Hotels, banks, shops and exhibition halls want a machine that greets visitors, leads them to a desk or room and shows promotions as it goes. We need an indoor reception robot: a wheeled base, a column, a large fixed portrait screen that reads from across a lobby, and a moving head with its own touch display that turns to the person speaking. It has no arms for handling and carries no goods.

It works all day among people, including children, on hard floors and short carpet, over door sills and gentle ramps. Visitors will lean on the screen and put fingers where they shouldn't. Staff must be able to halt wheels and head from behind with one button, even if the computers hang. It charges by itself at our dock, a separate product, and also from a hand charger.

| Target or limit | Value |
|---|---|
| Yearly volume | 1,500 |
| Height | 1,500 mm at most |
| Width × length | 600 × 630 mm at most |
| Mass | 45 kg at most |
| Fixed screen | 27 inch, portrait |
| Run time, at an average 80 W | 8 h |
| Travel speed | 1.0 m/s or more |
| Ramp | 5° |
| Door sill | 10 mm |
| Obstacle view at shin height | 230° or more |
| Head turn | 80° one way, 160° the other, at 75°/s |
| Head tilt | 35° upward, at 50°/s |
| Visitor leaning on the screen's top edge | 150 N downward |
| Dock contacts, at the rear | two, 49.5 and 66.5 mm above the floor |

# The design

### What the lobby asks of the base

At the 45 kg limit the robot weighs 441 N. A 5° ramp takes 441 × sin 5° = 38 N, and rolling at 2% takes 9 N more. With wheels of 100 mm radius that is 47 × 0.1 / 2 = 2.4 N·m each. Hub motors of 3.5 N·m rated and 7 N·m peak cover it, and their 690°/s gives 1.2 m/s. On the ramp their rated torque leaves 70 − 38 = 32 N for rolling, 7% of the weight; the drag of short carpet has still to be measured against that.

| Choice | Alternative | Why it loses |
|---|---|---|
| Two driven wheels at mid-length, five casters | Two driven wheels, one caster in front | It tips backward over its own axle, about 26 mm behind the mass centre; five casters give about 140 mm |
| Sprung driven wheels | Rigid wheels | At the foot of a 5° ramp they hang up to 7.6 mm off the floor |
| Screen on arms from the column | Struts from the base | Struts would stand in the obstacle sensor's view |
| Tilt through a 3:1 gear | Servo on the axis | It gives 0.75 N·m rated; the head needs about 0.9 |
| Motor beside the pan shaft, with a belt | Motor on the axis | It would block the cable way |

### Keeping the tyres on the floor

Each wheel hangs on a milled arm, pivoted 140 mm ahead of its axle. It moves 10 mm down and 10 mm up, which covers the 7.6 mm. A rubber ring meets it at 7 mm of rise and a metal stop at 10.

The spring has 3 mm wire, 23 mm mean diameter and six coils: 11.3 N/mm × 7.6 mm = 86 N. At the tyre this is 86 × 78 / 140 = 48 N, and the wheel's own weight brings it to about 81 N. The casters carry the rest and keep the sensor level.

The pivot lies ahead of the axle and 100 mm above the floor, so each newton of drive adds 100/140 = 0.7 N of load on the tyre. Braking takes away as much.

The front caster is 75 mm in diameter, on a raised bridge, and meets a sill before the 50 mm ones. The skirt clears the floor by 22 mm.

### Seeing round the column

A lidar sits 100 mm ahead of the axis, behind a slot 211 to 232 mm above the floor. The slot's back wall follows the sensor's own rays, 130° each side of the front. The upper body therefore stands on two aluminium channels, 60 × 22 mm, inside the column.

The hardest steady push at 1.25 m is the one that tips the robot, about 50 N. At the deck it makes 50 × 1.07 = 53 N·m. Fore and aft, two channels of 11,250 mm³ section modulus see 2.4 MPa. Sideways, even as separate posts of 2,380 mm³ each, they see 11 MPa.

### A screen that people lean on

The screen leans back 14°, so 150 N pushes it backward with 150 × sin 14° = 36 N. Two square tubes of 19 × 1.6 mm stiffen its back. From the top edge to the upper bracket stud is 270 mm, hence 4.9 N·m per tube. About 410 mm³ remains at the stud hole: 12 MPa.

A bent 4.76 mm steel bracket carries the tubes. It drops over four M6 studs with spacers, 44.5 mm long, on the channels. With the lean and an estimated 8 kg of screen, each spacer takes up to about 200 N: 200 × 44.5 / 512 mm³ = 17 MPa. That holds while the stud's preload keeps the spacer seated, which takes 200 × 44.5 / 2.5 mm (modulus over area) = 3.6 kN; the nuts' torque must be set for it. The load acts 130 mm ahead of the axis, inside the casters.

### A head with its cables inside

I estimate the head at 1.8 kg.

**Pan.** Reaching 90°/s in 0.2 s takes under 0.1 N·m for the head itself. A 27:1 gearmotor of 0.4 N·m and a 20:60 belt give 1 N·m rated, 2.5 peak; the rest is reserve against hands. Two 25 × 37 × 7 bearings sit 35 mm apart. The 50 N push loads the upper one with about 440 N, against a static rating near 2.6 kN. The range is −90° to +180°, so three leads simply twist in the 16 mm shaft bore, inside a nylon sleeve, without a slip ring. Over some 200 mm of free length, 180° is 900° per metre. Their life at that isn't shown: they must be chosen for it and cycled, or get more length.

**Tilt.** Nodded 5° forward, the head's mass lies about 46 mm ahead of the axis: 1.8 × 9.81 × 0.046 = 0.8 N·m, and about 0.1 to accelerate. Servo and gear give 2 N·m rated, 5 peak. Hard stops lie 3° beyond both ranges. A lip on the tilt bracket follows the neck's barrel at 2 mm and keeps fingers out of the gears.

### Pieces at 1,500 a year

That volume carries injection moulds, so ribs, laps and screw bosses come with the shells. Most walls are 2.5 to 3 mm with about 1° of draft. Flat metal stays with the laser, which needs no dies.

| Pieces | Material | Process |
|---|---|---|
| Skirt, body shells, slot floor and roof, shoulder cap | ABS V0 | injection moulding |
| Arm covers; head frame, neck covers | ABS; PC-ABS | injection moulding |
| Base plate, caster bridge, screen bracket | steel S235, 4.76 mm | laser, bending, powder |
| Panel and tail brackets, fan plate | steel DC01 | laser, bending, zinc |
| Deck, top plate | aluminium 6061-T6, 4.76 mm | laser |
| Channels, screen rails | aluminium 6063-T6 | extrusion |
| Wheel arms, yoke | aluminium 6061-T6 | milling |
| Posts, suspension stops, pan housing | aluminium 6061-T6; guide posts stainless 303 | turning |
| Pan shaft | steel C45 | turning |
| Tilt sector; pinion | steel C45; brass C360 | hobbing |
| Corner guards of the screen | rubber EPDM | compression moulding |

The body shells are V0 because they enclose the battery and power board. Motors, casters, bearings, belt, displays, glass, sensors, computers, battery and fasteners are bought.

### Power, leads and the stop button

A 25.2 V, 30 Ah pack holds 756 Wh, or 9.4 h at 80 W. It lies low at the rear and balances the screen. Power leads climb one channel and data leads the other. The dock's strips charge it at 7 A, a hand charger at 3.5 A through a socket in the rear panel; diodes keep the bare strips dead to the touch.

The stop button faces backward on the shoulder, below the head's sweep. It triggers the wheel driver's quick stop directly. After 0.6 s a timer opens the relay that feeds the motors of wheels and head. Neither step needs a program.

### Building and opening it

1. Suspension, casters, driver and battery go on the base plate.
2. The deck is built aside with boards and channels, then bolted on. The wheels enter from below.
3. The pan unit, cap, neck and head follow.
4. Then come side shells, upper front, computer, lidar, lower front, skirt and rear panel.
5. The screen, with its corner guards glued on, hooks onto its studs last, and the arm covers hide them.

With the skirt and lower front off, a wheel leaves downward once two screws are out and its lead is unplugged. Computer and pan motor are reached behind the rear panel. A new pan belt needs head, neck and cap off, which I accept.

### Check against the brief

| Target | Verdict |
|---|---|
| 1,500 a year | processes chosen for it; not costed |
| Height | met, 1,356 mm with the head at its highest |
| Width × length | met as drawn, 530 × 577 mm over corner guards and charging strips; to be checked on the squarer base |
| Mass | not shown: an estimate of 43 kg with leads leaves 2 kg for its own error, the brakes and the wider base; to be summed on the new model, with a lighter base plate if it runs over, and weighed |
| 27 inch portrait screen | met |
| 8 h at 80 W | met, 9.4 h from a new pack, and 8 h until it falls to 85% of its capacity; then it must be replaced |
| 1.0 m/s | met, 1.2 m/s |
| 5° ramp | met in torque and wheel travel; grip to be tested |
| 10 mm sill | skirt clears it; climbing to be tested |
| 230° view | met, 260° |
| Head turn | met, 90° and 180° at 90°/s; life of the twisting leads open |
| Head tilt | met, 40° at 60°/s |
| 150 N on the screen | low stresses in tubes and spacers; bracket and clinched studs to be tested |
| Dock contacts | met, strips centred at 49.5 and 66.5 mm |

Weak spots, and what must change:

- A steady push at 1.25 m of about 11% of the weight (140 / 1,250) tips it. A 13% push test would fail. Such a test pushes at the head's top, so the casters must stand further out, to give at least 0.13 × 1,356 = 176 mm instead of 140. A round base would then pass the 600 mm limit (530 + 2 × 36 = 602), so it must become squarer, and it leaves smaller gaps between people and furniture.
- When it turns on the spot, the screen's lower corners sweep a radius of 352 mm, against 265 for the skirt. Bare, they would strike with a hard aluminium edge, so each has a guard of soft rubber, 10 mm thick, that also stands 7 mm ahead of the screen and behind it. Until a test sets the turning speed at which a hit does no harm, the controller must hold it to 30°/s, or 0.18 m/s at the corner, a limit still to be programmed. The lidar must find the way clear too, but it scans some 230 mm below them and can miss a hand or a knee. The guards reach 40 mm up the screen's sides; above them the edges are bare aluminium and still sweep up to 332 mm, so the test must cover these too.
- There is no holding brake. Without power, and so also after the stop button, the robot creeps on a ramp, and the head sinks onto its stop: there the halt that the brief asks for is missed. Each hub motor needs a spring-applied brake that holds at least 38 × 0.1 / 2 = 1.9 N·m when its feed opens; this adds mass and calls for a hand release. The tilt axis needs such a brake too, for at least the head's 0.8 N·m. Room for the brakes, their feed and the release have still to be worked out.

The model that follows has the corner guards, but neither the wider base nor the brakes yet, and all three points hold up its release. Next:

1. Redraw the running gear and skirt, then push the robot at the head's top.
2. Press the stop button on a 5° ramp; wheels and head must both stay put.
3. Measure how hard a turning corner hits, and the bare side edge above its guard.

design.py (build123d, millimetres) builds the pieces and their assembly, and ends with product, the parts list, where each made piece names the folder of its shop programs. Its other words: bodies: what moves as one, the first standing still; joins: how the copies of a body hold; joints: a tree, each at 0 in the pose drawn; stops: copies that meet at the end of a range; couples: gears, screws, belts and cables; rolls: how it runs on the floor; springs: their two ends; cables: drawn only; order: each copy with the way it comes from, and how far; show: about six seconds of the product at work; along: threaded on before the wire is fixed; bends: pressed aside as the other moves; yearly: how many are made in a year; spec: the ratings, loads, sizes and flows of such a product; drives: what moves each axis. Part 1 of 5:

FILE: design.py
"""Reception robot with a 27 inch screen. It faces -y; its left side is +x."""

import functools
from collections import namedtuple
from math import acos, asin, atan, cos, degrees, hypot, pi, radians, sin, tan

from build123d import *


# Stock sheet, holes, moulding
SHEET, PLATE_T, THICK_PLATE = 1.9, 3.04, 4.76
CLEAR, SUNK_D = {3: 3.4, 4: 4.5, 5: 5.5, 6: 6.6}, 6.8
CLINCH_HOLE = {3: 4.2, 4: 5.4}  # for self-clinching nuts and standoffs
SHORT_THREAD = (6.5, 9)  # a blind M3 thread and its drilled depth
WALL, THIN_WALL, DRAFT, SHUT_OFF = 3, 2.5, 1, 3  # an edge along which the mould's halves slide shut leans more than the draft
CORNER_R, THIN_CORNER_R, ROOT_R = WALL / 2, THIN_WALL / 2, 0.8  # inside corners between walls, and at the roots of bosses and the floors of wells
PILOT, SMALL_PILOT, BOSS_D = 2.8, 2.3, 7  # for 3.5 and 2.9 thread-forming screws
WELL_D, WELL_FLOOR = 9, 2.5
SIDES = (1, -1)
UP, DOWN, FRONT, REAR, LEFT, RIGHT = (0, 0, 1), (0, 0, -1), (0, -1, 0), (0, 1, 0), (1, 0, 0), (-1, 0, 0)
ON_FLOOR = (Align.CENTER, Align.CENTER, Align.MIN)
HANGING = (Align.CENTER, Align.CENTER, Align.MAX)


def corners(x, y, centre=(0, 0)):
    return [(centre[0] + i * x, centre[1] + j * y) for i in SIDES for j in SIDES]


def bearing(radius, angle):
    """A place in plan, so many degrees from the front toward the left side."""
    return radius * sin(radians(angle)), -radius * cos(radians(angle))


def polar(radius, angle):
    return radius * cos(radians(angle)), radius * sin(radians(angle))


# Body: a cone that flares into a round column
SKIRT_R, SKIRT_BOTTOM, SKIRT_TOP = 265, 22, 79
CONE_R, CONE_ANGLE, FLARE_R, COLUMN_R, COLUMN_TOP = 263.5, 33.5, 470, 103, 988
PROUD, SEAM = 1.2, 0.3  # front and rear panels stand proud of the sides; half of a seam's gap
SEAM_BEVEL = (3, 1.5)  # on the face and on the edge of the front panels
SEAM_FOOT, SEAM_Y, SEAM_KNEE, SEAM_R, SEAM_DRAFT = 188, 75, 322, 800, 1.5  # the front seam, seen from the side; the rear one mirrors it
LAP, LAP_FACE, LAP_T, LAP_SPANS = 6, 2, 2.1, ((84, 207), (236, 981))  # flanges of the side shells, behind the front and rear panels
LIP_R, LIP_BOTTOM = 261.5, 68  # lip between the base plate's rim and the skirt
RIB_T, RIB_DRAFT, LUG, LUG_LEVELS = 1.3, 0.5, (2.1, 16), (480, 660)
SIDE_RIBS = [(130, 182), (280, 102), (380, 72), *[(z, 60.2) for z in (480, 570, 660, 750)]]  # height and inner edge; the upper four stand on the upright
PANEL_RIBS = [(130, 200), (280, 112), (405, 88), *[(z, 85) for z in (610, 760, 930)]]
SLOT_FLOOR, SLOT_ROOF, SLOT_END, SLOT_CORNER = 211, 232, 44, 4
LINER, SLOT_BACK, SLOT_BACK_X, SLOT_END_X = 2.4, -44, 66, 170
PORT_Z, PORT_Y, PORT_TILT, PORT_D, PORT_WINDOW_D, PORT_H = 361, -113, 12, 46, 35, 4.5
PANE, PORT_PANE_D = 1.5, 39
PORT_GATE_FLAT = 0.4  # under the bezel's rim, inside the recess: room for the gate's vestige
DEPTH_WINDOW_Z, DEPTH_WINDOW = 492, (54, 26)  # looks down under the screen
DEPTH_PANE_R, DEPTH_PANE_H, DEPTH_PANE_SPAN = COLUMN_R + PROUD - WALL, DEPTH_WINDOW[1] + 10, 42
SCREEN_CABLE_Z, SCREEN_WAY, GROMMET_D = 660, (36, 20), 20  # the oblong way passes an HDMI plug
FAN_Z, SPEAKER_Z, SWITCH_Z, SWITCH_Y, SWITCH_X, SOCKET_X = 365, 505, 565, 99, -12, 16
CAP_R, CAP_TOP_R, CAP_TOP, CAP_HOLE_R, CAP_RING_R = 104, 79, 1034, 21, 45
# The stop button stands on the cap's rear slope, below and behind the head's sweep; its knob just clears the rim.
STOP_BUTTON_Y, STOP_BUTTON_Z, STOP_BUTTON_TILT, STOP_KNOB_D = 90, 1021, 25, 30
STOP_BUTTON_D, STOP_BUTTON_HOLE, STOP_BUTTON_DEPTH, STOP_THREAD, STOP_WAY, STOP_WAY_D = 16, 16.27, 19.5, 12, (48, 64), 16  # short-bodied 16 mm button in a 41/64 inch hole
STOP_BOSS, STOP_BOSS_Y, STOP_BOSS_TOP = (32, 40, 36), 77, CAP_TOP - 0.5
CAP_SCREWS, CAP_FEET = ([bearing(88, s * a) for s in SIDES] for a in (130, 50))
FRONT_SCREWS = [bearing(250, a) for a in (-48, -17, 17, 48)]
SKIRT_ANGLES, SKIRT_SLOT, SKIRT_WELL_D = [s * a for s in SIDES for a in (20, 90, 163)], 6, 11  # radial slots take up the scatter of the skirt's shrinkage
SKIRT_SCREWS = [bearing(228, a) for a in SKIRT_ANGLES]
BAND_R, BAND_ROOF, BAND, BAND_CORNER, BAND_LEAD, BAND_SLOT = 255, 28, 5, 0.5, 155, (12, 5.2)  # channel of the light band, and the way for its plug

# Chassis and running gear
PLATE_Z, PLATE_R = 68, 258
PLATE_TOP = PLATE_Z + THICK_PLATE
WHEEL_R, RIM_R, TYRE_W, TYRE_EDGE, TRACK, AXLE_D, AXLE_FLAT, AXLE_END, AXLE_LEAD_X = 100, 84, 44, 10, 284, 15, 6, 60, 103
HUB_BEARING = (AXLE_D, 32, 9)
# Each wheel trails on a carrier that swings about a cross shaft: driving presses it down, and braking holds the tail down.
PIVOT_D, PIVOT_Y, PIVOT_END, PIVOT_CLIP, PIVOT_GROOVE = 16, -140, 92.5, (23, 12, 1.3), 1.5
SUPPORT, SUPPORT_X, SUPPORT_AXIS, SUPPORT_FOOT, SUPPORT_PITCH, SUPPORT_CLAMP = (16, 25, 44), 52, 27, (48, 8), 38, 39  # shaft support SK16
PIVOT_Z = PLATE_TOP + SUPPORT_AXIS
SUPPORT_SCREWS = corners(SUPPORT_X, SUPPORT_PITCH / 2, (0, PIVOT_Y))
BUSH_D, BUSH_LENGTH, BUSH_FLANGE, BUSH_OVERSIZE, END_PLAY = 18, 12, (24, 1), 0.04, 0.1
PIVOT_JOURNAL, JOURNAL_X, JOURNAL_LEAD = PIVOT_D - 0.05, SUPPORT_X + SUPPORT[0] / 2, 1  # e8 in the bushes, which close as they are pressed in and swell; full size in the supports
CARRIER_W, CARRIER_H, CARRIER_NOSE = 25.4, 31.75, 16
CARRIER_X = SUPPORT_X + SUPPORT[0] / 2 + END_PLAY + BUSH_FLANGE[1] + CARRIER_W / 2
CLIP_X = CARRIER_X + CARRIER_W / 2 + BUSH_FLANGE[1] + END_PLAY
CLAMP, CLAMP_SCREWS, CLAMP_GAP = (24, 48), [(0, s * 15) for s in SIDES], 0.3
CLAMP_RECESS = (CLAMP[1] + 2, CARRIER_H / 2 - AXLE_FLAT + CLAMP_GAP)
GUIDE_Y, GUIDE_D, GUIDE_HOLE, GUIDE_LENGTH, GUIDE_BAR, GUIDE_H, GUIDE_THREAD, TOMMY_Z = -62, 10, 13.5, 52.5, 15.875, 92, (25, 30), 56.5
BUFFER_D, BUFFER_H, SPRING_WASHER = 18, 5, (30, 6.4, 1.5)
SPRING_D, SPRING_WIRE, SPRING_FREE, SPRING_COILS = 26, 3, 56.5, 6  # 86 N; with the wheel's own weight the tyre bears 81, and the casters keep three fifths of the robot's weight
CARRIER_TOP, GUIDE_TOP = WHEEL_R + CARRIER_H / 2, PLATE_TOP + GUIDE_H
SPRING_FITTED = GUIDE_TOP - CARRIER_TOP
BUFFER_REACH = GUIDE_Y + BUFFER_D / 2 - PIVOT_Y
DROOP = degrees(atan((CARRIER_TOP - CARRIER_H - PLATE_TOP - BUFFER_H) / BUFFER_REACH))  # 10 at the wheel
DECK_Z, DECK_W, DECK_FRONT, DECK_REAR, POST_D = 178, 222, -145, 140, 12.7
DECK_TOP, POST_LENGTH = DECK_Z + THICK_PLATE, DECK_Z - PLATE_TOP
GUIDES, POSTS = [(s * CARRIER_X, GUIDE_Y) for s in SIDES], [(s * 100, y) for s in SIDES for y in (-95, -42, 42, 88)]
# A rising wheel meets its upper buffer ring at 7, and a metal stop under the deck at 10; an arch in the slot's floor stays clear of the tyre.
BUMP_STOPS, BUMP_STOP_LENGTH, POST_CHAMFER, TYRE_ROOM = [(s * CARRIER_X, 0) for s in SIDES], 51.5, 0.5, 3
BUMP_REACH, BUMP_RISE = POST_D / 2 - POST_CHAMFER - PIVOT_Y, DECK_Z - BUMP_STOP_LENGTH - PIVOT_Z
BUMP = degrees(atan(BUMP_RISE / BUMP_REACH) - asin((CARRIER_TOP - PIVOT_Z) / hypot(BUMP_REACH, BUMP_RISE)))
WHEEL_LIFT = -PIVOT_Y * sin(radians(BUMP))
# Five casters stand as far out as the skirt and the tyres let them swivel. The large one, on a raised bridge, meets a sill first and lifts the two beside it.
BRIDGE_Z, BRIDGE_R, BRIDGE_W, BRIDGE_EDGE, FORK_ROOM, CASTER_CIRCLE, CASTER_ANGLE = 98, 238, 136, -162, 44, 207, 50
BRIDGE_POSTS, BRIDGE_POST_LENGTH = [(s * x, y) for s in SIDES for x, y in ((42, -225), (56, -178))], BRIDGE_Z - PLATE_TOP
Caster = namedtuple("Caster", "radius width trail height plate holes screw places")
FRONT_CASTER = Caster(37.5, 24, 18, BRIDGE_Z, 60, corners(22.5, 22.5), 6, [bearing(193, 0)])
SIDE_CASTER, REAR_CASTER = (Caster(25, 18, 16, PLATE_Z, 52, corners(20, 20), 4, [bearing(CASTER_CIRCLE, s * a) for s in SIDES]) for a in (CASTER_ANGLE, 180 - CASTER_ANGLE))
CASTER_PLATE, SWIVEL_ROOM = 2.5, 2.5
BATTERY, BATTERY_Y, STRAP_W, STRAP_FOOT, PAD = (176, 137, 78), 121, 40, 114, 2
BATTERY_PLUGS = dict(power=(-52, 44), gauge=(-30, 44))
STRAP_SCREWS = [(s * 106, 13) for s in SIDES]  # behind the deck's edge, where a driver reaches them
DRIVER, DRIVER_Y, DRIVER_HOLES = (97, 150, 31), -29, corners(35, 70)
DRIVER_PLUGS = dict(left=(30, -53), right=(-30, -53), supply=(32, 53), brake=(12, 53), stop=(-8, 53), bus=(-28, 53))
COMPUTER, COMPUTER_Z, COMPUTER_HOLES = (112, 88, 38), 350, corners(49, 51)  # on the uprights, behind the rear panel
COMPUTER_PLUGS = dict(screen=(33, 12), head=(11, 12), fisheye=(-11, 12), depth=(-33, 12), lidar=(33, 28), speaker=(11, 28), supply=(-11, 28), chassis=(-33, 28))
SOCKET, SMALL_SOCKET = (16, 8, 5), (8, 5, 2)
TAIL_Y, TAIL_W, TAIL_TOP, TAIL_FOOT, SENSOR_Z, SENSOR_WINDOW = 232, 110, 108, 28, 96, (42, 10)  # carries the dock sensor and the rear panel's foot
TAIL_SCREWS, TAIL_PANEL_SCREWS = [(s * 35, TAIL_Y - 19) for s in SIDES], [(s * 45, SENSOR_Z) for s in SIDES]
EAR = 2.5
TAB_Y, TAB_W, CHARGE_Z, CHARGE_BLOCK, CHARGE_FACE = 254, 50, 58, (110, 41), 277.5
CHARGE_SCREWS, CHARGE_RESTS = ([(s * 13, z) for s in SIDES] for z in (-10, 1))
STRIP, STRIP_PITCH, STRIP_SCREW_X, WAVE_ROOM = (96, 10, 1.52), 17, 42, 0.55
# The lidar stands in a notch of the deck, on a plate below it. With the skirt and the lower front off, it drops out of the slot and leaves forward.
LIDAR_Y, LIDAR_D, LIDAR_W, LIDAR_CORNER, LIDAR_HOLES, LIDAR_PLAY, LIDAR_DROP = -100, 56, 66, 14, corners(20, 20), 0.4, 24
LIDAR_PLATE_W, LIDAR_PLATE_Z, LIDAR_PLATE_SCREWS, ACCESS_D = 98, DECK_Z - PLATE_T, [(s * 41, -110) for s in SIDES], 8
LINER_FEET = [(s * x, y) for s in SIDES for x, y in ((70, -112), (100, -68))]
SLOT_SLANT, ROOF_SCREW_X = (SLOT_END - SLOT_BACK) / (SLOT_END_X - SLOT_BACK_X), 105
ROOF_SCREWS = [(0, SLOT_BACK + 4.5), *[(s * ROOF_SCREW_X, SLOT_BACK + (ROOF_SCREW_X - SLOT_BACK_X) * SLOT_SLANT + 4.5 * hypot(1, SLOT_SLANT)) for s in SIDES]]
DECK_WAY, DECK_WAY_Y, DOCK_WAY, BAND_WAY, LIDAR_WAY_Y = (82, 16), 41, (-104, 196), (104, 196), -122

# Circuit boards
BOARD_T, STANDOFF, BATTERY_VOLTS = 1.6, 8, 25.2
POWER_BOARD, POWER_HOLES, POWER_Y = (170, 100), corners(80, 37.5, (0, -7.5)) + [(0, -37.5)], 100
CHASSIS_BOARD, CHASSIS_HOLES = (68, 56), corners(30, 24)
NECK_BOARD, NECK_HOLES, NECK_BOARD_Z = (108, 56), corners(49, 23), 720
POWER_PLUGS = dict(battery=(-62, 35), wheels=(60, 35), dock=(-78, 14), socket=(-78, -4), brake=(64, 13), switch=(-64, -44), fan=(-53, -44), chassis=(-40, -44), control=(-23, -44),
                   computer=(-7, -44), screen=(6, -44), head=(18, -44), neck=(31, -44), stop=(45, -44), quick_stop=(57, -44))
HEAVY_RISE, HEAVY_X, HEAVY_Y = 49, 19, 155  # battery and motor leads stand straight in their XT60 plugs, arch inward under the rear panel and drop behind the board
CHASSIS_PLUGS = dict(supply=(-17, 22), computer=(-1, 22), wheels=(15, 22), neck=(-17, -23), gauge=(-3, -23), band=(14, -23), control=(29, 9), sensor=(29, -8))
NECK_PLUGS = dict(supply=(-31, -21), bus=(28, -21), motor=(-24, 21), encoder=(0, 21), servo=(24, 21))
MIC_BOARD, MIC_Y, MIC_PAD, MIC_RAIL_DRAFT = (88, 48), -38.2, 0.4, 0.5
GASKET, GASKET_FITTED = (15, 4, 4), 2.8  # rings of soft foam
MICS = [(36 * cos(radians(a)), 9 * sin(radians(a))) for a in range(0, 360, 60)]

# Column frame
UPRIGHT_X, UPRIGHT_DEPTH, UPRIGHT_W, UPRIGHT_WEB, UPRIGHT_FLANGE = 60, 60, 22, 7, 12
TOP_PLATE_Z, TOP_PLATE_R = 980, 95
TOP_PLATE_TOP = TOP_PLATE_Z + THICK_PLATE
FLANGE_X, FLANGE_Y = UPRIGHT_X - UPRIGHT_W / 2, (UPRIGHT_DEPTH - UPRIGHT_FLANGE) / 2
UPRIGHT_ENDS = corners(FLANGE_X, FLANGE_Y)
BRACKET_LEVELS, BRACKET_FACE, BRACKET_W, BRACKET_FEET, BRACKET_H, PANEL_SCREW_X, MOUNT_PITCH = (435, 870), 75, 74, 116, 40, 24, 20
FRONT_PANEL_SCREWS, REAR_PANEL_SCREWS = ([(s * PANEL_SCREW_X, z + way * MOUNT_PITCH / 2) for s in SIDES for z in BRACKET_LEVELS] for way in SIDES)
SHELL_SCREWS = [(0, 895), (-FLANGE_Y, 802)]
SHELL_GATE_Z, FRONT_GATE_Z, GATE_STUB, STUB_D = 455, 570, 1.5, 6.4
ARM_STUDS, ARM_STUD, ARM_STUD_END, ARM_DROP = [(FLANGE_Y, 945), (-FLANGE_Y, 835)], 75, 120, 8
MOUNT_W, CAMERA_PITCH, DEPTH_BEND_Z, DEPTH_TILT, DEPTH_ARM = 32, 20, 492, 25, 12
FAN_HOLES, SPEAKER_HOLES = corners(25, 25), corners(21, 21)
CABLE_CLAMP, CABLE_CLAMP_LEVELS, CABLE_ROOM = (29, 16, 7.5), (440, 580, 790), 4.5

# Pan axis
PAN_RANGE, OVERTRAVEL = (-90, 180), 3
PAN_BEARING, SHAFT_BORE, SHAFT_D, SHAFT_FLANGE_D, SHAFT_FLANGE, SHAFT_PILOT = (25, 37, 7), 16, 28, 37, 11, 20
PAN_JOURNAL, PAN_SLIDE, SLEEVE = PAN_BEARING[0] + 0.007, PAN_BEARING[0] - 0.01, (15.875, 12.7)  # k5 in the upper bearing, g5 below it; the housing is H7
HOUSING_D, HOUSING_H, HOUSING_FLANGE_D, HOUSING_FLANGE, HOUSING_LIP, LIP_BORE = 52, 45, 72, 7, 3, 34.5
HOUSING_SCREWS, PAN_STOP_SCREWS = ([polar(31, s * a) for s in SIDES for a in angles] for angles in ((30, 90), (150,)))
ENCODER_SCREWS, ENCODER_H = [(s * 22, 0) for s in SIDES], 8
HOUSING_BOTTOM = TOP_PLATE_Z - HOUSING_H
PAN_SEATS = (HOUSING_BOTTOM + HOUSING_LIP, TOP_PLATE_Z - PAN_BEARING[2])
SPACER_H = PAN_SEATS[1] - PAN_SEATS[0] - PAN_BEARING[2]
SHAFT_BOTTOM, CIRCLIP_GROOVE, CIRCLIP_T, CIRCLIP_PLAY = 924, 23.9, 1.2, 0.1
BELT_PITCH, BELT_W, PITCH_LINE, GROOVE_R, GROOVE_DEPTH = 3, 6, 0.38, 0.9, 1.2  # 3GT belt
PULLEY_TEETH, MOTOR_TEETH, MOTOR_Y = 60, 20, 64.7  # centres for a 255 belt
MOTOR_PLATE, MOTOR_PLATE_SCREWS, MOTOR_TRAVEL, MOTOR_WAY, MOTOR_Z = (70, 42), corners(26, 11), 4, 36, TOP_PLATE_Z - PLATE_T
PULLEY_R, MOTOR_PULLEY_R = (n * BELT_PITCH / (2 * pi) - PITCH_LINE for n in (PULLEY_TEETH, MOTOR_TEETH))
PULLEY_NOSE, PULLEY_HUB, PULLEY_HUB_D, PULLEY_H = 6, 15.5, 36, 23.5
PULLEY_SCREW_Z, PULLEY_SCREW_ANGLES, SEAT_D, SEAT_DEPTH = 10.5, (45, 135), 4.2, 0.7
MOTOR_HOLES, MOTOR_SHAFT, MOTOR_FLAT = [polar(14, a) for a in (45, 135, 225, 315)], 8, 3
DOG_R, DOG_ANGLE, PAN_STOP_T = 23, -45, 9.53
DOG_ENDS = [DOG_ANGLE + end + s * OVERTRAVEL for end, s in zip(PAN_RANGE, (-1, 1))]

# Neck and tilt axis; sizes from the tilt axis
TILT_Z, HEAD_TILT, TILT_RANGE = 1135, 14.5, (-5, 40)
NECK_R, NECK_FOOT_R, BARREL_R = 27, 41, 31.5
YOKE_W, YOKE_T, YOKE_CHEEK, YOKE_DROP, YOKE_BASE, YOKE_BORE, YOKE_RECESS = 58, 28, 8, 24, 9, 16, 2.5
YOKE_SCREWS, DISC_SCREWS = [polar(14.5, a) for a in (45, 135, 225, 315)], corners(9.5, 10)
NECK_SCREWS = [(s * 17, -19.5) for s in SIDES]
SHAFT_TOP = TILT_Z - YOKE_DROP
TILT_BEARING, BEARING_FLANGE, TILT_SEAT = (8, 16, 5), (18, 1.1), 15.985
MODULE, SECTOR_TEETH, PINION_TEETH, BACKLASH, PINION_ANGLE = 1, 60, 20, 0.08, 140.5
PINION_W, PINION_HUB_D, PINION_HUB, SERVO_SHAFT, SERVO_FLAT = 6, 14, 6, 6, 2.5
DISC_R, DISC_BORE, SECTOR_SPAN = 28.5, 19, (87, 159)
PINION_AT = polar(MODULE * (SECTOR_TEETH + PINION_TEETH) / 2, PINION_ANGLE)
SERVO, SERVO_OFFSET = (28.5, 46.5, 32), 12
SERVO_HOLES = corners(11, 20, (0, SERVO_OFFSET))
STOP_R, STOP_ANGLE, STOP_SLOT = 24, 120, 9
CHEEK_X = 35.5
CHEEK_OUT = CHEEK_X + PLATE_T
GUARD_W, GUARD_Y, GUARD_Z, WEB_FOOT = 63, -32, -10, -6  # a lip of the bracket reaches back to the neck's barrel and keeps fingers out of the gears
PIN_FLANGE_D, PIN_FLANGE, PIN_PILOT, PIN_SCREWS = 25.4, 3, 11, [(0, s * 9.5) for s in SIDES]
PIN_JOURNAL, PIN_WASHER = TILT_BEARING[0] - 0.01, (10.4, 8.2, 0.7)  # g6; a wave washer takes up what the bent bracket strays
PIN_REACH = CHEEK_OUT - YOKE_W / 2 - BEARING_FLANGE[1] - PIN_WASHER[2]
PIN_END = -PIN_REACH - PIN_WASHER[2] - TILT_BEARING[2]

# Head; sizes from the tilt axis, y backward
HEAD_W, HEAD_H, HEAD_CORNER, HEAD_MID = 185, 275, 36, 73
FACE_Y, JOINT_Y, BACK_Y, JOINT_GAP = -67, -18, -11, 0.4
HEAD_GLASS_T, GLASS_RIM, PANE_ROOM = 1.5, 1.2, 1.1
GLASS_INSET = GLASS_RIM + PANE_ROOM
HEAD_PANE = (HEAD_W - 2 * GLASS_INSET, HEAD_H - 2 * GLASS_INSET, HEAD_CORNER - GLASS_INSET)
GLASS_TAPE_W, GLASS_TAPE_T = 8, 0.5  # double-sided acrylic foam, which shears as the frame grows more than the glass
LEDGE_Y = FACE_Y + HEAD_GLASS_T + THIN_WALL
DISPLAY, DISPLAY_Z = (143, 228, 4.5), 68  # 10.1 inch module
CAMERA_Z, CAMERA_X, LENS_D = 195, 52, 4
INSERT, INSERT_Y, INSERT_Z, INSERT_X, GRILLE_PITCH = (22, 66, 1.4), -43, 108, 91.8, 46
GRILLE_RINGS, GRILLE_RING_W = (8.6, 3.4), 1.6
CARD, CARD_Y, CARD_Z, EJECT_Z = (36, 7), -40, 18, -4
VENT_X, VENT_Y, NOTCH_W = 44, -48, 59
NOTCH_Y, NAPE_Z, FLAP, FLAP_Y = -58, 19, (66, 23, 2), -49.5  # hard edges stay a finger's room off the neck; a rubber flap fills the chin
HEAD_LIP, HEAD_LIP_T, ANTENNA, ANTENNAS = 3, 1.4, (16, 70, 0.5), [(s * 70, 115) for s in SIDES]
HUMP_R, HUMP_W, HUMP_TOP, HUMP_BOTTOM = 38, 106, 105, -54
CARRIER_Y = -52
CARRIER_FRONT = CARRIER_Y - PLATE_T
MIC_Z = HEAD_MID + HEAD_H / 2 - THIN_WALL + (MIC_Y - FACE_Y) * tan(radians(DRAFT)) - MIC_PAD - GASKET_FITTED
CARRIER_SCREWS, BACK_SCREWS = corners(81, 95, (0, HEAD_MID)), corners(68, 97, (0, HEAD_MID))
WEB_SCREWS = corners(20, 24, (0, 26))
PROCESSOR, PROCESSOR_Z, PROCESSOR_HOLES = (104, 80, 14), 130, corners(46, 34)
PROCESSOR_PLUGS = dict(supply=(0, -33), network=(12, -33), display=(-12, -33), card=(-30, -33), left_camera=(-34, 32), right_camera=(34, 32), depth=(-10, 32), microphones=(10, 32),
                       left_speaker=(-42, -14), right_speaker=(42, -14), left_antenna=(-42, 10), right_antenna=(42, 10))

# Large screen; sizes from the middle of its lower front edge, y backward
SCREEN_W, SCREEN_H, SCREEN_T, SCREEN_TILT, SCREEN_Y, SCREEN_Z = 365, 620, 15, 14, -287, 469
RAIL_WALL, RAIL_LIP, RAIL_LIP_T, EDGE_SCREW_Y = 2.5, 5, 1.2, 8
LONG_SCREWS, SHORT_SCREWS = (-222, -74, 74, 222), (-130, 0, 130)
CORNER_GUARD = (40, 10, 7)  # its legs end short of the edge screws; thickness; how far it stands ahead of the screen and behind it
GLASS_T, PANEL = 2, (349, 606, 8)  # 27 inch module, 336 x 598 active
STIFFENER, STIFFENER_X, STIFFENER_Z, STIFFENER_LENGTH = (19.05, 1.59), 76, 300, 560  # square tubes along the back
STIFFENER_STUDS = [p for z in (155, 260) for p in corners(STIFFENER_X, z, (0, STIFFENER_Z))]
BRACKET_STUDS, STUD_LENGTHS = corners(STIFFENER_X, 50, (0, STIFFENER_Z)), (10, 35)
BRACKET_SPACER, NUT_WAY = (8, 4.3, 18), 12  # nuts and spacers pass the tubes' rear wall and clamp the front one
STIFFENER_SEAT = SCREEN_T + STIFFENER[1]
WEB_Y = STIFFENER_SEAT + BRACKET_SPACER[2]
COVER_Z, VIDEO_COVER, COVER_NOTCH = 120, (128, 130, 22), 56
VIDEO_Z, VIDEO_BOARD, VIDEO_PLUGS, BACKLIGHT_Z, BACKLIGHT_BOARD = 146, (92, 66), dict(video=(12, 15, 6), supply=(-14, 9, 11)), 78, (84, 28)
VIDEO_HOLES, BACKLIGHT_HOLES, VIDEO_COVER_HOLES = corners(41, 28, (0, VIDEO_Z)), [(s * 37, BACKLIGHT_Z) for s in SIDES], corners(53, 53, (0, COVER_Z))
PANEL_WAY_Z, PANEL_WAY = 102, (70, 8)

# Arms: outline of the cover as (y, z, corner radius)
ARM_OUTLINE = [(-8, 981, 14), (63, 981, 36), (-24, 765, 90), (-212, 700, 14), (-189, 792, 14), (-76, 812, 20)]
ARM_IN, ARM_OUT, ARM_EDGE, ARM_X, SPACER_D, SPACER_LEAD = 88, 124, 11, 104.5, 17.462, 1.5
CHEEK_OUTLINE = [(30, 268, 0), (48, 268, 10), (176, 356, 80), (206, 571, 28), (154, 558, 6), (129, 378, 28), (48, 332, 10), (30, 332, 0)]  # on the screen's axes
ARM_SCREWS, ARM_PEG = [(-110, 772), (-158, 758)], (2, 912)

HEAD = Location((0, 0, TILT_Z), (-HEAD_TILT, 0, 0))
LEFT_RIGHT = (Location(), Rot(0, 0, 180))
SCREEN = Location((0, SCREEN_Y, SCREEN_Z), (-SCREEN_TILT, 0, 0))


# ---------------------------------------------------------------- shared shapes
def facing(point, way):
    """A place whose z points that way."""
    return Plane(origin=point, z_dir=way).location


def across(y):
    """A sketch plane at y with x and z as its axes; a positive extrude goes toward the front."""
    return Plane.XZ.offset(-y)


def pin(point, way, d, length, draft=DRAFT):
    """A drafted round that is d across at its tip and widens that way."""
    return Solid.make_cone(d / 2, d / 2 + length * tan(radians(draft)), length, Plane(origin=point, z_dir=way))


def rims(edges, centres):
    """Those of the edges that are circles about these points."""
    return [edge for edge in edges.filter_by(GeomType.CIRCLE) if any((edge.arc_center - Vector(centre)).length < 0.01 for centre in centres)]


def well(point, way, d, length, draft=DRAFT):
    """The room of a screw's well: a drafted round with a rounded floor."""
    room = pin(point, way, d, length, draft)
    return room.fillet(ROOT_R, rims(room.edges(), [point]))


def rounded_outline(points, inset=0):
    """A face through (u, v, corner radius)."""
    with BuildSketch() as outline:
        Polygon(*[p[:2] for p in points], align=None)
        for u, v, radius in points:
            if radius:
                fillet(outline.vertices().sort_by_distance((u, v, 0))[0], radius)
        if inset:
            offset(amount=-inset)
    face = outline.face()
    return face if face.normal_at().Z > 0 else -face


def blended_outline(points):
    """A face through (u, v, setback), with a conic blend that starts so far from each corner."""
    corners = [Vector(u, v) for u, v, _ in points]
    ends = [[corners[k] + (corners[(k + step) % len(points)] - corners[k]).normalized() * points[k][2] for step in (-1, 1)] for k in range(len(points))]
    with BuildSketch() as outline:
        with BuildLine():
            for k, (start, end) in enumerate(ends):
                Line(ends[k - 1][1], start)
                if points[k][2]:
                    Bezier(start, corners[k], end)
        make_face()
    return outline.face()


def bent_section(points, thickness):
    """Section of a sheet that lies to the left of a line through the points, bent at a radius of one thickness."""
    line = [Vector(*p) for p in points]
    ways = [(b - a).normalized() for a, b in zip(line, line[1:])]
    lefts = [Vector(-w.Y, w.X) for w in ways]
    near, far = [], []
    for k, point in enumerate(line):
        before, after = max(k - 1, 0), min(k, len(ways) - 1)
        turn = ways[before].cross(ways[after]).Z
        other = point + (lefts[before] + lefts[after]) * thickness / (1 + lefts[before].dot(lefts[after]))
        radii = (0, 0) if before == after else (2 * thickness, thickness) if turn > 0 else (thickness, 2 * thickness)
        near.append((point.X, point.Y, radii[0]))
        far.append((other.X, other.Y, radii[1]))
    return rounded_outline(near + far[::-1])


@functools.cache
def body(inset, bottom=20, top=1050):
    """The body's surface of revolution, set in by so much."""
    slope = radians(CONE_ANGLE)
    waist = SKIRT_TOP + (CONE_R - COLUMN_R) / tan(slope) + FLARE_R * tan(slope / 2)
    blend = (COLUMN_R + FLARE_R - (FLARE_R + inset) * cos(slope), waist - (FLARE_R + inset) * sin(slope))
    foot = (blend[0] + (blend[1] - bottom) * tan(slope), bottom)
    with BuildPart() as part:
        with BuildSketch(Plane.XZ):
            with BuildLine():
                Polyline((COLUMN_R - inset, waist), (COLUMN_R - inset, top), (0, top), (0, bottom), foot, blend)
                RadiusArc(blend, (COLUMN_R - inset, waist), FLARE_R + inset)
            make_face()
        revolve(axis=Axis.Z)
    return part.part.rotate(Axis.Z, 45)


@functools.cache
def side_sector(grow):
    """All that lies between the front and the rear seam on the left, and so much beyond them."""
    seam = [(SEAM_FOOT + grow, 0, 0), (SEAM_Y + grow, SEAM_KNEE, SEAM_R), (SEAM_Y + grow, 1100, 0)]
    with BuildPart() as part:
        with BuildSketch(Plane.YZ):
            add(rounded_outline(seam + [(-y, z, r) for y, z, r in seam[::-1]]))
        extrude(amount=400, taper=SEAM_DRAFT)
    return part.part


def panel_sector(way, bottom, top):
    """All that lies between the two seams of the front (way -1) or the rear (way 1)."""
    with BuildPart() as part:
        with Locations((0, way * 200, bottom)):
            Box(700, 400, top - bottom, align=ON_FLOOR)
        for turn in LEFT_RIGHT:
            add(turn * side_sector(SEAM), mode=Mode.SUBTRACT)
    return part.part


def ribs(levels, way):
    """Level ribs that run that way from their inner edge, and thicken by their draft."""
    with BuildPart() as part:
        for z, edge in levels:
            with BuildSketch(Plane(origin=Vector(way) * edge + Vector(0, 0, z), x_dir=UP, z_dir=way)):
                Rectangle(RIB_T, 400)
            extrude(amount=50, taper=-RIB_DRAFT)
    return part.part


def lipped_body(room=False):
    """The body with the lip that enters the skirt, or the room inside both."""
    with BuildPart() as part:
        if room:
            add(body(WALL))
            Cylinder(LIP_R - WALL, 1100, align=ON_FLOOR, rotation=(0, 0, 45), mode=Mode.INTERSECT)
        else:
            add(body(0, SKIRT_TOP + SEAM, COLUMN_TOP))
            with Locations((0, 0, LIP_BOTTOM)):
                Cylinder(LIP_R, SKIRT_TOP + 1 - LIP_BOTTOM, align=ON_FLOOR, rotation=(0, 0, 45))
    return part.part


# ---------------------------------------------------------------- body shells
def lidar_slot():
    with BuildPart() as part:
        with BuildSketch(Plane.YZ.offset(140)):
            with Locations((SLOT_END - 150, (SLOT_FLOOR + SLOT_ROOF) / 2)):
                RectangleRounded(300, SLOT_ROOF - SLOT_FLOOR, SLOT_CORNER)
        extrude(amount=60, taper=-DRAFT)
        extrude(part.faces().sort_by(Axis.X)[0], amount=40, taper=DRAFT)
    return part.part


def gate_stub(radius, z, turn):
    """What the drill leaves of the sprue inside a shell of that outer radius."""
    stub = radius - WALL - GATE_STUB
    return make_turned([(0, stub), (STUB_D / 2 - 0.1, stub - 1.85), (STUB_D / 2, radius - 1), (0, radius - 1)], Axis.X).translate((0, 0, z)).rotate(Axis.Z, turn)


def side_wells():
    return [pin((UPRIGHT_X + WELL_FLOOR, y, z), LEFT, WELL_D, 50) for y, z in SHELL_SCREWS]


def seam_laps():
    with BuildPart() as part:
        for low, high in LAP_SPANS:
            with Locations((0, 0, low)):
                Box(600, 600, high - low, align=ON_FLOOR)
        add(body(LAP_FACE), mode=Mode.INTERSECT)
        add(body(LAP_FACE + LAP_T), mode=Mode.SUBTRACT)
        add(side_sector(LAP), mode=Mode.INTERSECT)
        add(side_sector(-LAP / 2), mode=Mode.SUBTRACT)
    return part.part


LUG_TIP = FLANGE_X - 6
LUG_Y = UPRIGHT_DEPTH / 2 + (UPRIGHT_X - LUG_TIP) * tan(radians(RIB_DRAFT))


def shell_lugs():
    """Forks that lie on the upright's rear edge."""
    with BuildPart() as part:
        with BuildSketch(Plane.YZ.offset(LUG_TIP)):
            with Locations(*[(LUG_Y + LUG[0] / 2, z) for z in LUG_LEVELS]):
                Rectangle(*LUG)
        extrude(amount=60, taper=-RIB_DRAFT)
        with BuildSketch(across(LUG_Y)):
            with Locations(*[(FLANGE_X + CLEAR[4] / 2, z) for z in LUG_LEVELS]):
                add(rounded_outline([(0, 2.2, 2), (-10, 2.6, 0), (-10, -2.6, 0), (0, -2.2, 2)]))
        extrude(amount=5, both=True, mode=Mode.SUBTRACT)
    return part.part


@functools.cache
def make_left_shell():
    within = body(WALL - 0.5)
    with BuildPart() as part:
        add(lipped_body())
        add(lipped_body(room=True), mode=Mode.SUBTRACT)
        add(side_sector(-SEAM), mode=Mode.INTERSECT)
        add(lidar_slot(), mode=Mode.SUBTRACT)
        add(seam_laps())
        add(ribs(SIDE_RIBS, LEFT) & within & side_sector(LAP - 0.2))
        add(shell_lugs() & within)
        for y, z in SHELL_SCREWS:  # screw wells under the arm
            add(pin((UPRIGHT_X, y, z), LEFT, WELL_D + 4, 50) & body(WALL / 2))
        add(side_wells(), mode=Mode.SUBTRACT)
        with BuildSketch(Plane.YZ.offset(UPRIGHT_X)):
            with Locations(*SHELL_SCREWS):
                Circle(CLEAR[4] / 2)
        extrude(amount=WELL_FLOOR, mode=Mode.SUBTRACT)
        add([pin((90, y, z), LEFT, SPACER_D + 1, 20) for y, z in ARM_STUDS], mode=Mode.SUBTRACT)
        add(gate_stub(COLUMN_R, SHELL_GATE_Z, 0))
    return part.part


def make_right_shell():
    with BuildPart() as part:
        add(mirror(make_left_shell(), Plane.YZ, mode=Mode.PRIVATE))
    return part.part


def front_skin(bottom, top):
    """The silver front between two heights, bevelled down to the side shells along both seams."""
    with BuildPart() as part:
        add(body(-PROUD))
        add(body(WALL - PROUD), mode=Mode.SUBTRACT)
        add(panel_sector(-1, bottom, top), mode=Mode.INTERSECT)
        outside = part.faces().sort_by(SortBy.AREA)[-1]
        chamfer(outside.edges().filter_by(GeomType.CIRCLE, reverse=True), *SEAM_BEVEL, reference=outside)
    return part.part


def make_lower_front():
    with BuildPart() as part:
        add(front_skin(SKIRT_TOP + SEAM, SLOT_FLOOR))
        with BuildSketch(Plane.XY.offset(BRIDGE_Z + 16)):  # ribs up the slope
            with PolarLocations(225, 5, -130, 80, endpoint=True):
                Rectangle(60, 1)
        add((extrude(amount=80, taper=-RIB_DRAFT, mode=Mode.PRIVATE) & body(WALL / 2 - PROUD)) - body(8))
        for x, y in FRONT_SCREWS:
            add(pin((x, y, PLATE_TOP), UP, BOSS_D, 40, 0.6) & body(WALL / 2 - PROUD))
            add(pin((x, y, PLATE_TOP + 22), DOWN, PILOT - 0.3, 23, 0.5), mode=Mode.SUBTRACT)
    return part.part


def port_seat():
    """The flat that the port's bezel is bonded to; its z looks outward."""
    return Plane(origin=(0, PORT_Y, PORT_Z), x_dir=(1, 0, 0), z_dir=(0, -cos(radians(PORT_TILT)), sin(radians(PORT_TILT))))


def port_recess():
    seat = port_seat()
    return [pin(seat.origin, seat.z_dir, PORT_D + 0.4, 8, PORT_TILT + 3), pin((0, PORT_Y + 12, PORT_Z), FRONT, 29, 20, SHUT_OFF + 1)]


def make_upper_front():
    seat = port_seat()
    with BuildPart() as part:
        add(front_skin(SLOT_ROOF, COLUMN_TOP))
        add(ribs(PANEL_RIBS[1:], FRONT) & body(WALL / 2 - PROUD))
        add(gate_stub(COLUMN_R + PROUD, FRONT_GATE_Z, -90))
        add(pin(seat.origin - seat.z_dir * THIN_WALL, seat.z_dir, PORT_D + 4, 8, PORT_TILT + 3) & body(WALL / 2 - PROUD))
        add(port_recess(), mode=Mode.SUBTRACT)
        for x, z in FRONT_PANEL_SCREWS:
            add(pin((x, -BRACKET_FACE, z), FRONT, BOSS_D, 35, 0.6) & body(WALL / 2 - PROUD))
            add(pin((x, -BRACKET_FACE - 22, z), REAR, PILOT - 0.3, 23, 0.5), mode=Mode.SUBTRACT)
        with BuildSketch(across(-90)):
            with Locations((0, DEPTH_WINDOW_Z)):
                SlotOverall(*DEPTH_WINDOW)
        extrude(amount=20, taper=-DRAFT, mode=Mode.SUBTRACT)
        with BuildSketch(across(WALL - COLUMN_R)):
            with Locations((0, SCREEN_CABLE_Z)):
                SlotOverall(*SCREEN_WAY, rotation=90)
        extrude(amount=2 * WALL, taper=-DRAFT, mode=Mode.SUBTRACT)
    return part.part


REAR_SEATS = [(x, y, z) for y, places in ((BRACKET_FACE, REAR_PANEL_SCREWS), (TAIL_Y, TAIL_PANEL_SCREWS)) for x, z in places]


def rear_recesses():
    """Screw wells and the pocket of switch and socket."""
    with BuildPart() as pocket:
        with BuildSketch(across(SWITCH_Y)):
            with Locations((0, SWITCH_Z)):
                RectangleRounded(54, 24, 5)
        extrude(amount=-8, taper=-3)
    return [pocket.part, *[pin((x, y + WELL_FLOOR, z), REAR, WELL_D, 35) for x, y, z in REAR_SEATS]]


def make_rear_panel():
    with BuildPart() as part:
        add(body(-PROUD))
        add(body(WALL - PROUD), mode=Mode.SUBTRACT)
        add(panel_sector(1, SKIRT_TOP + SEAM, COLUMN_TOP), mode=Mode.INTERSECT)
        add(ribs(PANEL_RIBS, REAR) & body(WALL / 2 - PROUD))
        add(gate_stub(COLUMN_R + PROUD, SHELL_GATE_Z, 90))
        with BuildSketch(across(SWITCH_Y - 2)):
            with Locations((0, SWITCH_Z)):
                RectangleRounded(59, 29, 7.5)
        add(extrude(amount=-8, taper=-3, mode=Mode.PRIVATE) & body(WALL / 2 - PROUD))
        for seat in REAR_SEATS:
            add(pin(seat, REAR, WELL_D + 4, 35) & body(WALL / 2 - PROUD))
        add(rear_recesses(), mode=Mode.SUBTRACT)
        with Locations(*[facing(seat, FRONT) for seat in REAR_SEATS]):
            Hole(CLEAR[4] / 2, WELL_FLOOR)
        with BuildSketch(across(TAIL_Y + 8)):
            with Locations((0, SENSOR_Z)):
                SlotOverall(*SENSOR_WINDOW)
        extrude(amount=-30, taper=-DRAFT, mode=Mode.SUBTRACT)
        with BuildSketch(across(SWITCH_Y)):
            with Locations((SWITCH_X, SWITCH_Z)):
                Rectangle(19.2, 12.9)  # snap-in rocker switch
            with Locations((SOCKET_X, SWITCH_Z)):
                Circle(4.1)  # M8 charge socket
        extrude(amount=2, mode=Mode.SUBTRACT)
        with BuildSketch(across(95)):
            with Locations((0, FAN_Z), (0, SPEAKER_Z)):
                with GridLocations(19, 8, 3, 6):
                    SlotOverall(16, 3.4)
        extrude(amount=-30, taper=-DRAFT, mode=Mode.SUBTRACT)
    return part.part


SKIRT_RIM, SKIRT_STEP = SKIRT_R - (SKIRT_TOP - SKIRT_BOTTOM) * tan(radians(DRAFT)), BAND_ROOF + WALL


def skirt_outside():
    channel = [(BAND_R - 0.3, SKIRT_BOTTOM, WALL), (BAND_R, BAND_ROOF, BAND_CORNER), (SKIRT_RIM - WALL, BAND_ROOF, BAND_CORNER), (SKIRT_RIM - WALL + 0.3, SKIRT_BOTTOM, 0)]
    return [(0, SKIRT_BOTTOM, 0), *channel, (SKIRT_RIM - 0.8, SKIRT_BOTTOM, 0), (SKIRT_RIM, SKIRT_BOTTOM + 0.8, 0), (SKIRT_R, SKIRT_TOP, 0), (0, SKIRT_TOP, 0)]


def skirt_room():
    floor = SKIRT_BOTTOM + WALL
    with BuildPart() as part:
        with BuildSketch(Plane.XZ):
            add(blended_outline([(0, floor, 0), (BAND_R - WALL - 0.3, floor, CORNER_R), (BAND_R - WALL, SKIRT_STEP, WALL), (SKIRT_RIM - WALL + 0.15, SKIRT_STEP, CORNER_R),
                                 (SKIRT_R - WALL, SKIRT_TOP, 0), (0, SKIRT_TOP, 0)]))
        revolve(axis=Axis.Z)
    return part.part


def skirt_wells():
    return [well((x, y, PLATE_Z - WELL_FLOOR), DOWN, SKIRT_WELL_D, 50, 2) for x, y in SKIRT_SCREWS]


def charge_notch():
    with BuildPart() as part:
        with BuildSketch(Plane.XY.offset(CHARGE_Z - CHARGE_BLOCK[1] / 2 - 0.5)):
            with Locations((0, SKIRT_R)):
                Rectangle(CHARGE_BLOCK[0] + 1, 30)
        extrude(amount=45, taper=-SHUT_OFF)
    return part.part


BAND_END = bearing(BAND_R + 0.5 + BAND / 2, BAND_LEAD)


def make_skirt():
    with BuildPart() as part:
        with BuildSketch(Plane.XZ):
            add(blended_outline(skirt_outside()))
        revolve(axis=Axis.Z)
        add(skirt_room(), mode=Mode.SUBTRACT)
        add([pin((x, y, PLATE_Z), DOWN, SKIRT_WELL_D + 5, PLATE_Z - SKIRT_BOTTOM - 1, 2) for x, y in SKIRT_SCREWS])  # floor pan and its posts
        fillet(rims(part.edges(), [(x, y, SKIRT_BOTTOM + WALL) for x, y in SKIRT_SCREWS]), CORNER_R)
        add(skirt_wells(), mode=Mode.SUBTRACT)
        with BuildSketch(Plane.XY.offset(PLATE_Z)):
            for place, angle in zip(SKIRT_SCREWS, SKIRT_ANGLES):
                with Locations(place):
                    SlotOverall(SKIRT_SLOT, CLEAR[4], rotation=angle + 90)
        extrude(amount=-WELL_FLOOR, mode=Mode.SUBTRACT)
        with BuildSketch(Plane.XY.offset(SKIRT_BOTTOM + WALL + CORNER_R)):
            for caster in (FRONT_CASTER, SIDE_CASTER, REAR_CASTER):
                with Locations(*caster.places):
                    Circle(caster.radius + caster.trail + SWIVEL_ROOM)
            with Locations(*[(s * TRACK / 2, 0) for s in SIDES]):
                RectangleRounded(TYRE_W + 12, 164, 10)
        extrude(amount=-WALL - CORNER_R, taper=-DRAFT, mode=Mode.SUBTRACT)
        with BuildSketch(Plane.XY.offset(SKIRT_STEP + CORNER_R)):
            with Locations(BAND_END):
                RectangleRounded(*BAND_SLOT, 1, rotation=BAND_LEAD)
        extrude(amount=-WALL - CORNER_R - BAND_CORNER, taper=-DRAFT, mode=Mode.SUBTRACT)
        add(charge_notch(), mode=Mode.SUBTRACT)
    return part.part


def slot_plan(behind):
    """The lidar's field in plan, reaching so far behind the slot's back wall."""
    far = (SLOT_END_X + 50, SLOT_END + 50 * SLOT_SLANT)
    left = [(far[0], -250, 30), (*far, 30), (SLOT_BACK_X, SLOT_BACK, 30)]
    return rounded_outline(left + [(-x, y, r) for x, y, r in left[::-1]], -behind)


def wheel_arches(grow):
    """The room of both tyres on their stops, and so much more."""
    return [make_tyre(TYRE_ROOM + grow).translate((s * TRACK / 2, 0, WHEEL_R + WHEEL_LIFT)) for s in SIDES]


def slot_room():
    """The lidar's field over the floor and its arches, rounded where these meet the back wall."""
    with BuildPart() as part:
        extrude(slot_plan(0).translate((0, 0, SLOT_FLOOR)), SLOT_ROOF - SLOT_FLOOR + LINER, taper=-0.6)
        add(wheel_arches(LINER), mode=Mode.SUBTRACT)
        fillet(part.edges().filter_by(lambda edge: edge.bounding_box().max.Z < SLOT_ROOF), LINER / 2)
    return part.part


def make_slot_floor():
    under = SLOT_FLOOR - LINER
    with BuildPart() as part:
        extrude(slot_plan(LINER + 0.4).translate((0, 0, under)), SLOT_ROOF - under, taper=0.6)
        add(slot_room(), mode=Mode.SUBTRACT)
        add(wheel_arches(0), mode=Mode.SUBTRACT)
        add(body(WALL + SEAM), mode=Mode.INTERSECT)
        add([pin((x, y, SLOT_ROOF), DOWN, BOSS_D, SLOT_ROOF - under, 0.6) for x, y in ROOF_SCREWS])
        fillet(part.edges(Select.NEW).filter_by(GeomType.BSPLINE), ROOT_R)
        add([pin((x, y, DECK_TOP), UP, BOSS_D, under - DECK_TOP, 0.6) for x, y in LINER_FEET])
        fillet(rims(part.edges(), [(x, y, under) for x, y in LINER_FEET]), ROOT_R)
        add([pin((x, y, under + 2), UP, PILOT - 0.3, 22, 0.5) for x, y in ROOF_SCREWS], mode=Mode.SUBTRACT)
        add([pin((x, y, under), DOWN, PILOT - 0.3, 26, 0.5) for x, y in LINER_FEET], mode=Mode.SUBTRACT)
        with Locations((0, LIDAR_Y, SLOT_FLOOR)):
            Hole(LIDAR_D / 2 + 1, LINER)
    return part.part

def make_slot_roof():
    with BuildPart() as part:
        extrude(slot_plan(10).translate((0, 0, SLOT_ROOF)), LINER, taper=DRAFT)
        add(body(WALL + SEAM), mode=Mode.INTERSECT)
        with Locations(*[(x, y, SLOT_ROOF + LINER) for x, y in ROOF_SCREWS]):
            Hole(2)
    return part.part


def cap_outside():
    return [(CAP_R, COLUMN_TOP + SEAM, 0), (CAP_R - 0.2, COLUMN_TOP + 4, 4), (CAP_TOP_R, CAP_TOP, 5)]


def cap_inside():
    spigot = COLUMN_R - WALL - SEAM
    return [(CAP_TOP_R - 1.8, CAP_TOP - WALL, 2), (spigot - 2.2, COLUMN_TOP + 9, 0), (spigot - 2, COLUMN_TOP - 5, 0), (spigot - 0.1, COLUMN_TOP - 5, 0), (spigot, COLUMN_TOP + SEAM, 0)]


def stop_seat():
    """The flat that the stop button is clamped to; its z looks backward and up."""
    return Plane(origin=(0, STOP_BUTTON_Y, STOP_BUTTON_Z), x_dir=(1, 0, 0), z_dir=(0, *polar(1, STOP_BUTTON_TILT)))


def stop_boss(inset):
    """The boss that carries that flat, or with an inset the room for the button's nut."""
    with BuildPart() as part:
        with BuildSketch(Plane.XY.offset(STOP_BOSS_TOP - inset)):
            with Locations((0, STOP_BOSS_Y)):
                RectangleRounded(STOP_BOSS[0] - 2 * inset, STOP_BOSS[1] - 2 * inset, 6 - inset)
        extrude(amount=-STOP_BOSS[2], taper=-2 * DRAFT)
        split(bisect_by=stop_seat().offset(-inset), keep=Keep.BOTTOM)
    return part.part


def cap_moulding():
    ring = [(CAP_RING_R + 2.5, CAP_TOP, 0), (CAP_RING_R + 1, CAP_TOP + 0.8, 0), (CAP_RING_R - 1, CAP_TOP + 0.8, 0), (CAP_RING_R - 2.5, CAP_TOP, 0)]
    dust_rib = [(CAP_HOLE_R + 2.2, CAP_TOP, 0), (CAP_HOLE_R + 2, CAP_TOP + 4, 0), (CAP_HOLE_R + 0.2, CAP_TOP + 4, 0), (CAP_HOLE_R, CAP_TOP - WALL, 0)]
    with BuildPart() as part:
        with BuildSketch(Plane.XZ):
            add(rounded_outline(cap_outside() + ring + dust_rib + cap_inside()))
        revolve(axis=Axis.Z)
        under_slope = Solid.make_cone(CAP_R - 1.8, CAP_TOP_R - 1.8, CAP_TOP - COLUMN_TOP - 4, Plane.XY.offset(COLUMN_TOP + 4)) + Solid.make_cylinder(CAP_R - 1.8, 20, Plane.XY.offset(COLUMN_TOP - 16))
        for x, y in CAP_SCREWS + CAP_FEET:
            add(pin((x, y, TOP_PLATE_TOP), UP, BOSS_D, 40, 0.6) & under_slope)
            add(pin((x, y, TOP_PLATE_TOP + 29), DOWN, PILOT - 0.3, 30, 0.5), mode=Mode.SUBTRACT)
        add(stop_boss(0) - under_slope)
        add(stop_boss(WALL), mode=Mode.SUBTRACT)
    return part.part


def make_shoulder_cap():
    with BuildPart() as part:
        add(cap_moulding())
        with Locations(stop_seat()):
            Hole(STOP_BUTTON_HOLE / 2, WALL)
    return part.part


def make_port_bezel():
    with BuildPart() as part:
        with BuildSketch(Plane.XZ):
            add(rounded_outline([(PORT_D / 2, 0, 0), (PORT_D / 2 - 0.4, PORT_H, 1.5), (PORT_WINDOW_D / 2 + 1.5, PORT_H, 0), (PORT_WINDOW_D / 2, PANE + 0.6, 0), (PORT_WINDOW_D / 2, PANE, 0),
                                 (PORT_PANE_D / 2 + 0.1, PANE, 0), (PORT_PANE_D / 2 + 0.2, 0, 0)]))
        revolve(axis=Axis.Z)
        with BuildSketch():
            with Locations((0, PORT_GATE_FLAT - PORT_D / 2)):
                Rectangle(PORT_D, 2, align=(Align.CENTER, Align.MAX))
        extrude(amount=PORT_H, taper=-DRAFT, mode=Mode.SUBTRACT)
    return part.part


def make_port_window():
    with BuildPart() as part:
        Cylinder(PORT_PANE_D / 2, PANE, align=ON_FLOOR)
    return part.part


def make_depth_window():
    with BuildPart() as part:
        with BuildSketch(Plane.XZ):
            with Locations((DEPTH_PANE_R - PANE / 2, 0)):
                Rectangle(PANE, DEPTH_PANE_H)
        revolve(axis=Axis.Z, revolution_arc=DEPTH_PANE_SPAN)
        add(part.part.rotate(Axis.Z, -90 - DEPTH_PANE_SPAN / 2), mode=Mode.REPLACE)
    return part.part


def arm_solid(inset):
    with BuildPart() as part:
        with BuildSketch(Plane.YZ.offset(ARM_IN - inset)):
            add(rounded_outline(ARM_OUTLINE, inset))
        extrude(amount=ARM_OUT - ARM_IN, taper=1.5)
        fillet(part.faces().sort_by(Axis.X)[-1].edges(), ARM_EDGE - inset)
    return part.part


def arm_wells():
    return [well((ARM_X + THICK_PLATE + WELL_FLOOR, y, z), LEFT, WELL_D, 20) for y, z in ARM_SCREWS]


@functools.cache
def make_left_arm():
    cheek = ARM_X + THICK_PLATE
    with BuildPart() as part:
        add(arm_solid(0))
        add(arm_solid(THIN_WALL), mode=Mode.SUBTRACT)
        add(body(-SEAM), mode=Mode.SUBTRACT)
        add([pin((cheek, y, z), LEFT, WELL_D + 4, ARM_OUT - 1 - cheek) for y, z in ARM_SCREWS])
        add(pin((ARM_X - 0.5, *ARM_PEG), LEFT, 7.6, ARM_OUT - 1 - ARM_X, 0.6))
        fillet(rims(part.edges(), [(ARM_OUT - THIN_WALL, y, z) for y, z in (*ARM_SCREWS, ARM_PEG)]), ROOT_R)
        add(arm_wells(), mode=Mode.SUBTRACT)
        with BuildSketch(Plane.YZ.offset(cheek)):
            with Locations(*ARM_SCREWS):
                Circle(CLEAR[3] / 2)
        extrude(amount=WELL_FLOOR, mode=Mode.SUBTRACT)
        add(well((ARM_OUT - THIN_WALL, *ARM_PEG), RIGHT, 4, 20, 0.6), mode=Mode.SUBTRACT)
    return part.part


def make_right_arm():
    with BuildPart() as part:
        add(mirror(make_left_arm(), Plane.YZ, mode=Mode.PRIVATE))
    return part.part


def charge_cup(inset):
    with BuildPart() as part:
        with BuildSketch(across(TAB_Y - inset)):
            RectangleRounded(CHARGE_BLOCK[0] - 2 * inset, CHARGE_BLOCK[1] - 2 * inset, 5 - inset)
        extrude(amount=TAB_Y - CHARGE_FACE, taper=DRAFT)
        fillet(part.faces().sort_by(Axis.Y)[-1].edges(), 3 - inset)
    return part.part


def make_charge_block():
    with BuildPart() as part:
        add(charge_cup(0))
        add(charge_cup(THIN_WALL), mode=Mode.SUBTRACT)
        add([pin((x, TAB_Y, z), REAR, BOSS_D, CHARGE_FACE - TAB_Y - 1, 0.6) for x, z in CHARGE_SCREWS + CHARGE_RESTS])
        add([pin((x, TAB_Y + 21, z), FRONT, PILOT - 0.3, 22, 0.5) for x, z in CHARGE_SCREWS + CHARGE_RESTS], mode=Mode.SUBTRACT)
        with BuildSketch(across(CHARGE_FACE)):
            with GridLocations(2 * STRIP_SCREW_X, STRIP_PITCH, 2, 2):
                Circle(CLEAR[3] / 2)
        extrude(amount=THIN_WALL, mode=Mode.SUBTRACT)
    return part.part


# ---------------------------------------------------------------- neck and head shells, about the tilt axis
def neck_solid(inset):
    foot = CAP_TOP + 1 - TILT_Z
    blend = THIN_CORNER_R + inset
    flare = [(NECK_FOOT_R + 3, foot - 1, 0), (NECK_R - inset, foot + 5.5, blend)] if inset else [(NECK_FOOT_R, foot - 1, 0), (NECK_FOOT_R, foot + 1.8, 0), (NECK_R, foot + 7.5, blend)]
    with BuildPart() as part:
        with BuildSketch(Plane.YZ):
            add(rounded_outline([(0, foot - 1, 0), *flare, (NECK_R - inset, 0, 0), (0, 0, 0)]))
        revolve(axis=Axis.Z)
        with BuildSketch(Plane.YZ):
            Circle(BARREL_R - inset)
        extrude(amount=YOKE_W / 2 - SEAM + 20 * inset, both=True)
        fillet(part.edges().filter_by(GeomType.BSPLINE), blend)
    return part.part


def neck_wells():
    return [pin((x, -YOKE_T / 2 - WELL_FLOOR, z), FRONT, 6.4, 20) for x, z in NECK_SCREWS]


def neck_cable_way():
    return Solid.make_cylinder(11, 50, Plane(origin=(0, 0, 20), x_dir=(0, 1, 0)))


def make_neck_cover():
    with BuildPart() as part:
        add(neck_solid(0))
        add(neck_solid(THIN_WALL), mode=Mode.SUBTRACT)
        with BuildSketch():
            add(rounded_outline([(YOKE_W / 2 - SEAM, -0.1, 0), (-YOKE_W / 2 + SEAM, -0.1, 0), (-YOKE_W / 2 + 1.2, -50, 0), (YOKE_W / 2 - 1.2, -50, 0)]))
        add(extrude(amount=40, both=True, mode=Mode.PRIVATE) + Solid.make_box(100, 50, 80, Plane(origin=(-50, -50.1, -120))), mode=Mode.INTERSECT)
        for x, z in NECK_SCREWS:
            add(pin((x, -YOKE_T / 2, z), FRONT, 9.6, 20) & neck_solid(THIN_WALL / 2))
        add(neck_wells(), mode=Mode.SUBTRACT)
        with BuildSketch(across(-YOKE_T / 2)):
            with Locations(*NECK_SCREWS):
                Circle(CLEAR[3] / 2)
        extrude(amount=WELL_FLOOR, mode=Mode.SUBTRACT)
        add(neck_cable_way(), mode=Mode.SUBTRACT)
    return part.part


def head_outline(y, inset=0):
    """The head's outline at depth y; it grows backward by the draft."""
    inset -= (y - FACE_Y) * tan(radians(DRAFT))
    with BuildSketch(across(y)) as outline:
        with Locations((0, HEAD_MID)):
            RectangleRounded(HEAD_W - 2 * inset, HEAD_H - 2 * inset, HEAD_CORNER - inset)
    return outline.sketch


def head_room():
    with BuildPart() as part:
        extrude(head_outline(LEDGE_Y, THIN_WALL), LEDGE_Y - JOINT_Y - 1, taper=-DRAFT)
        fillet(part.faces().sort_by(Axis.Y)[0].edges(), THIN_CORNER_R)
    return part.part
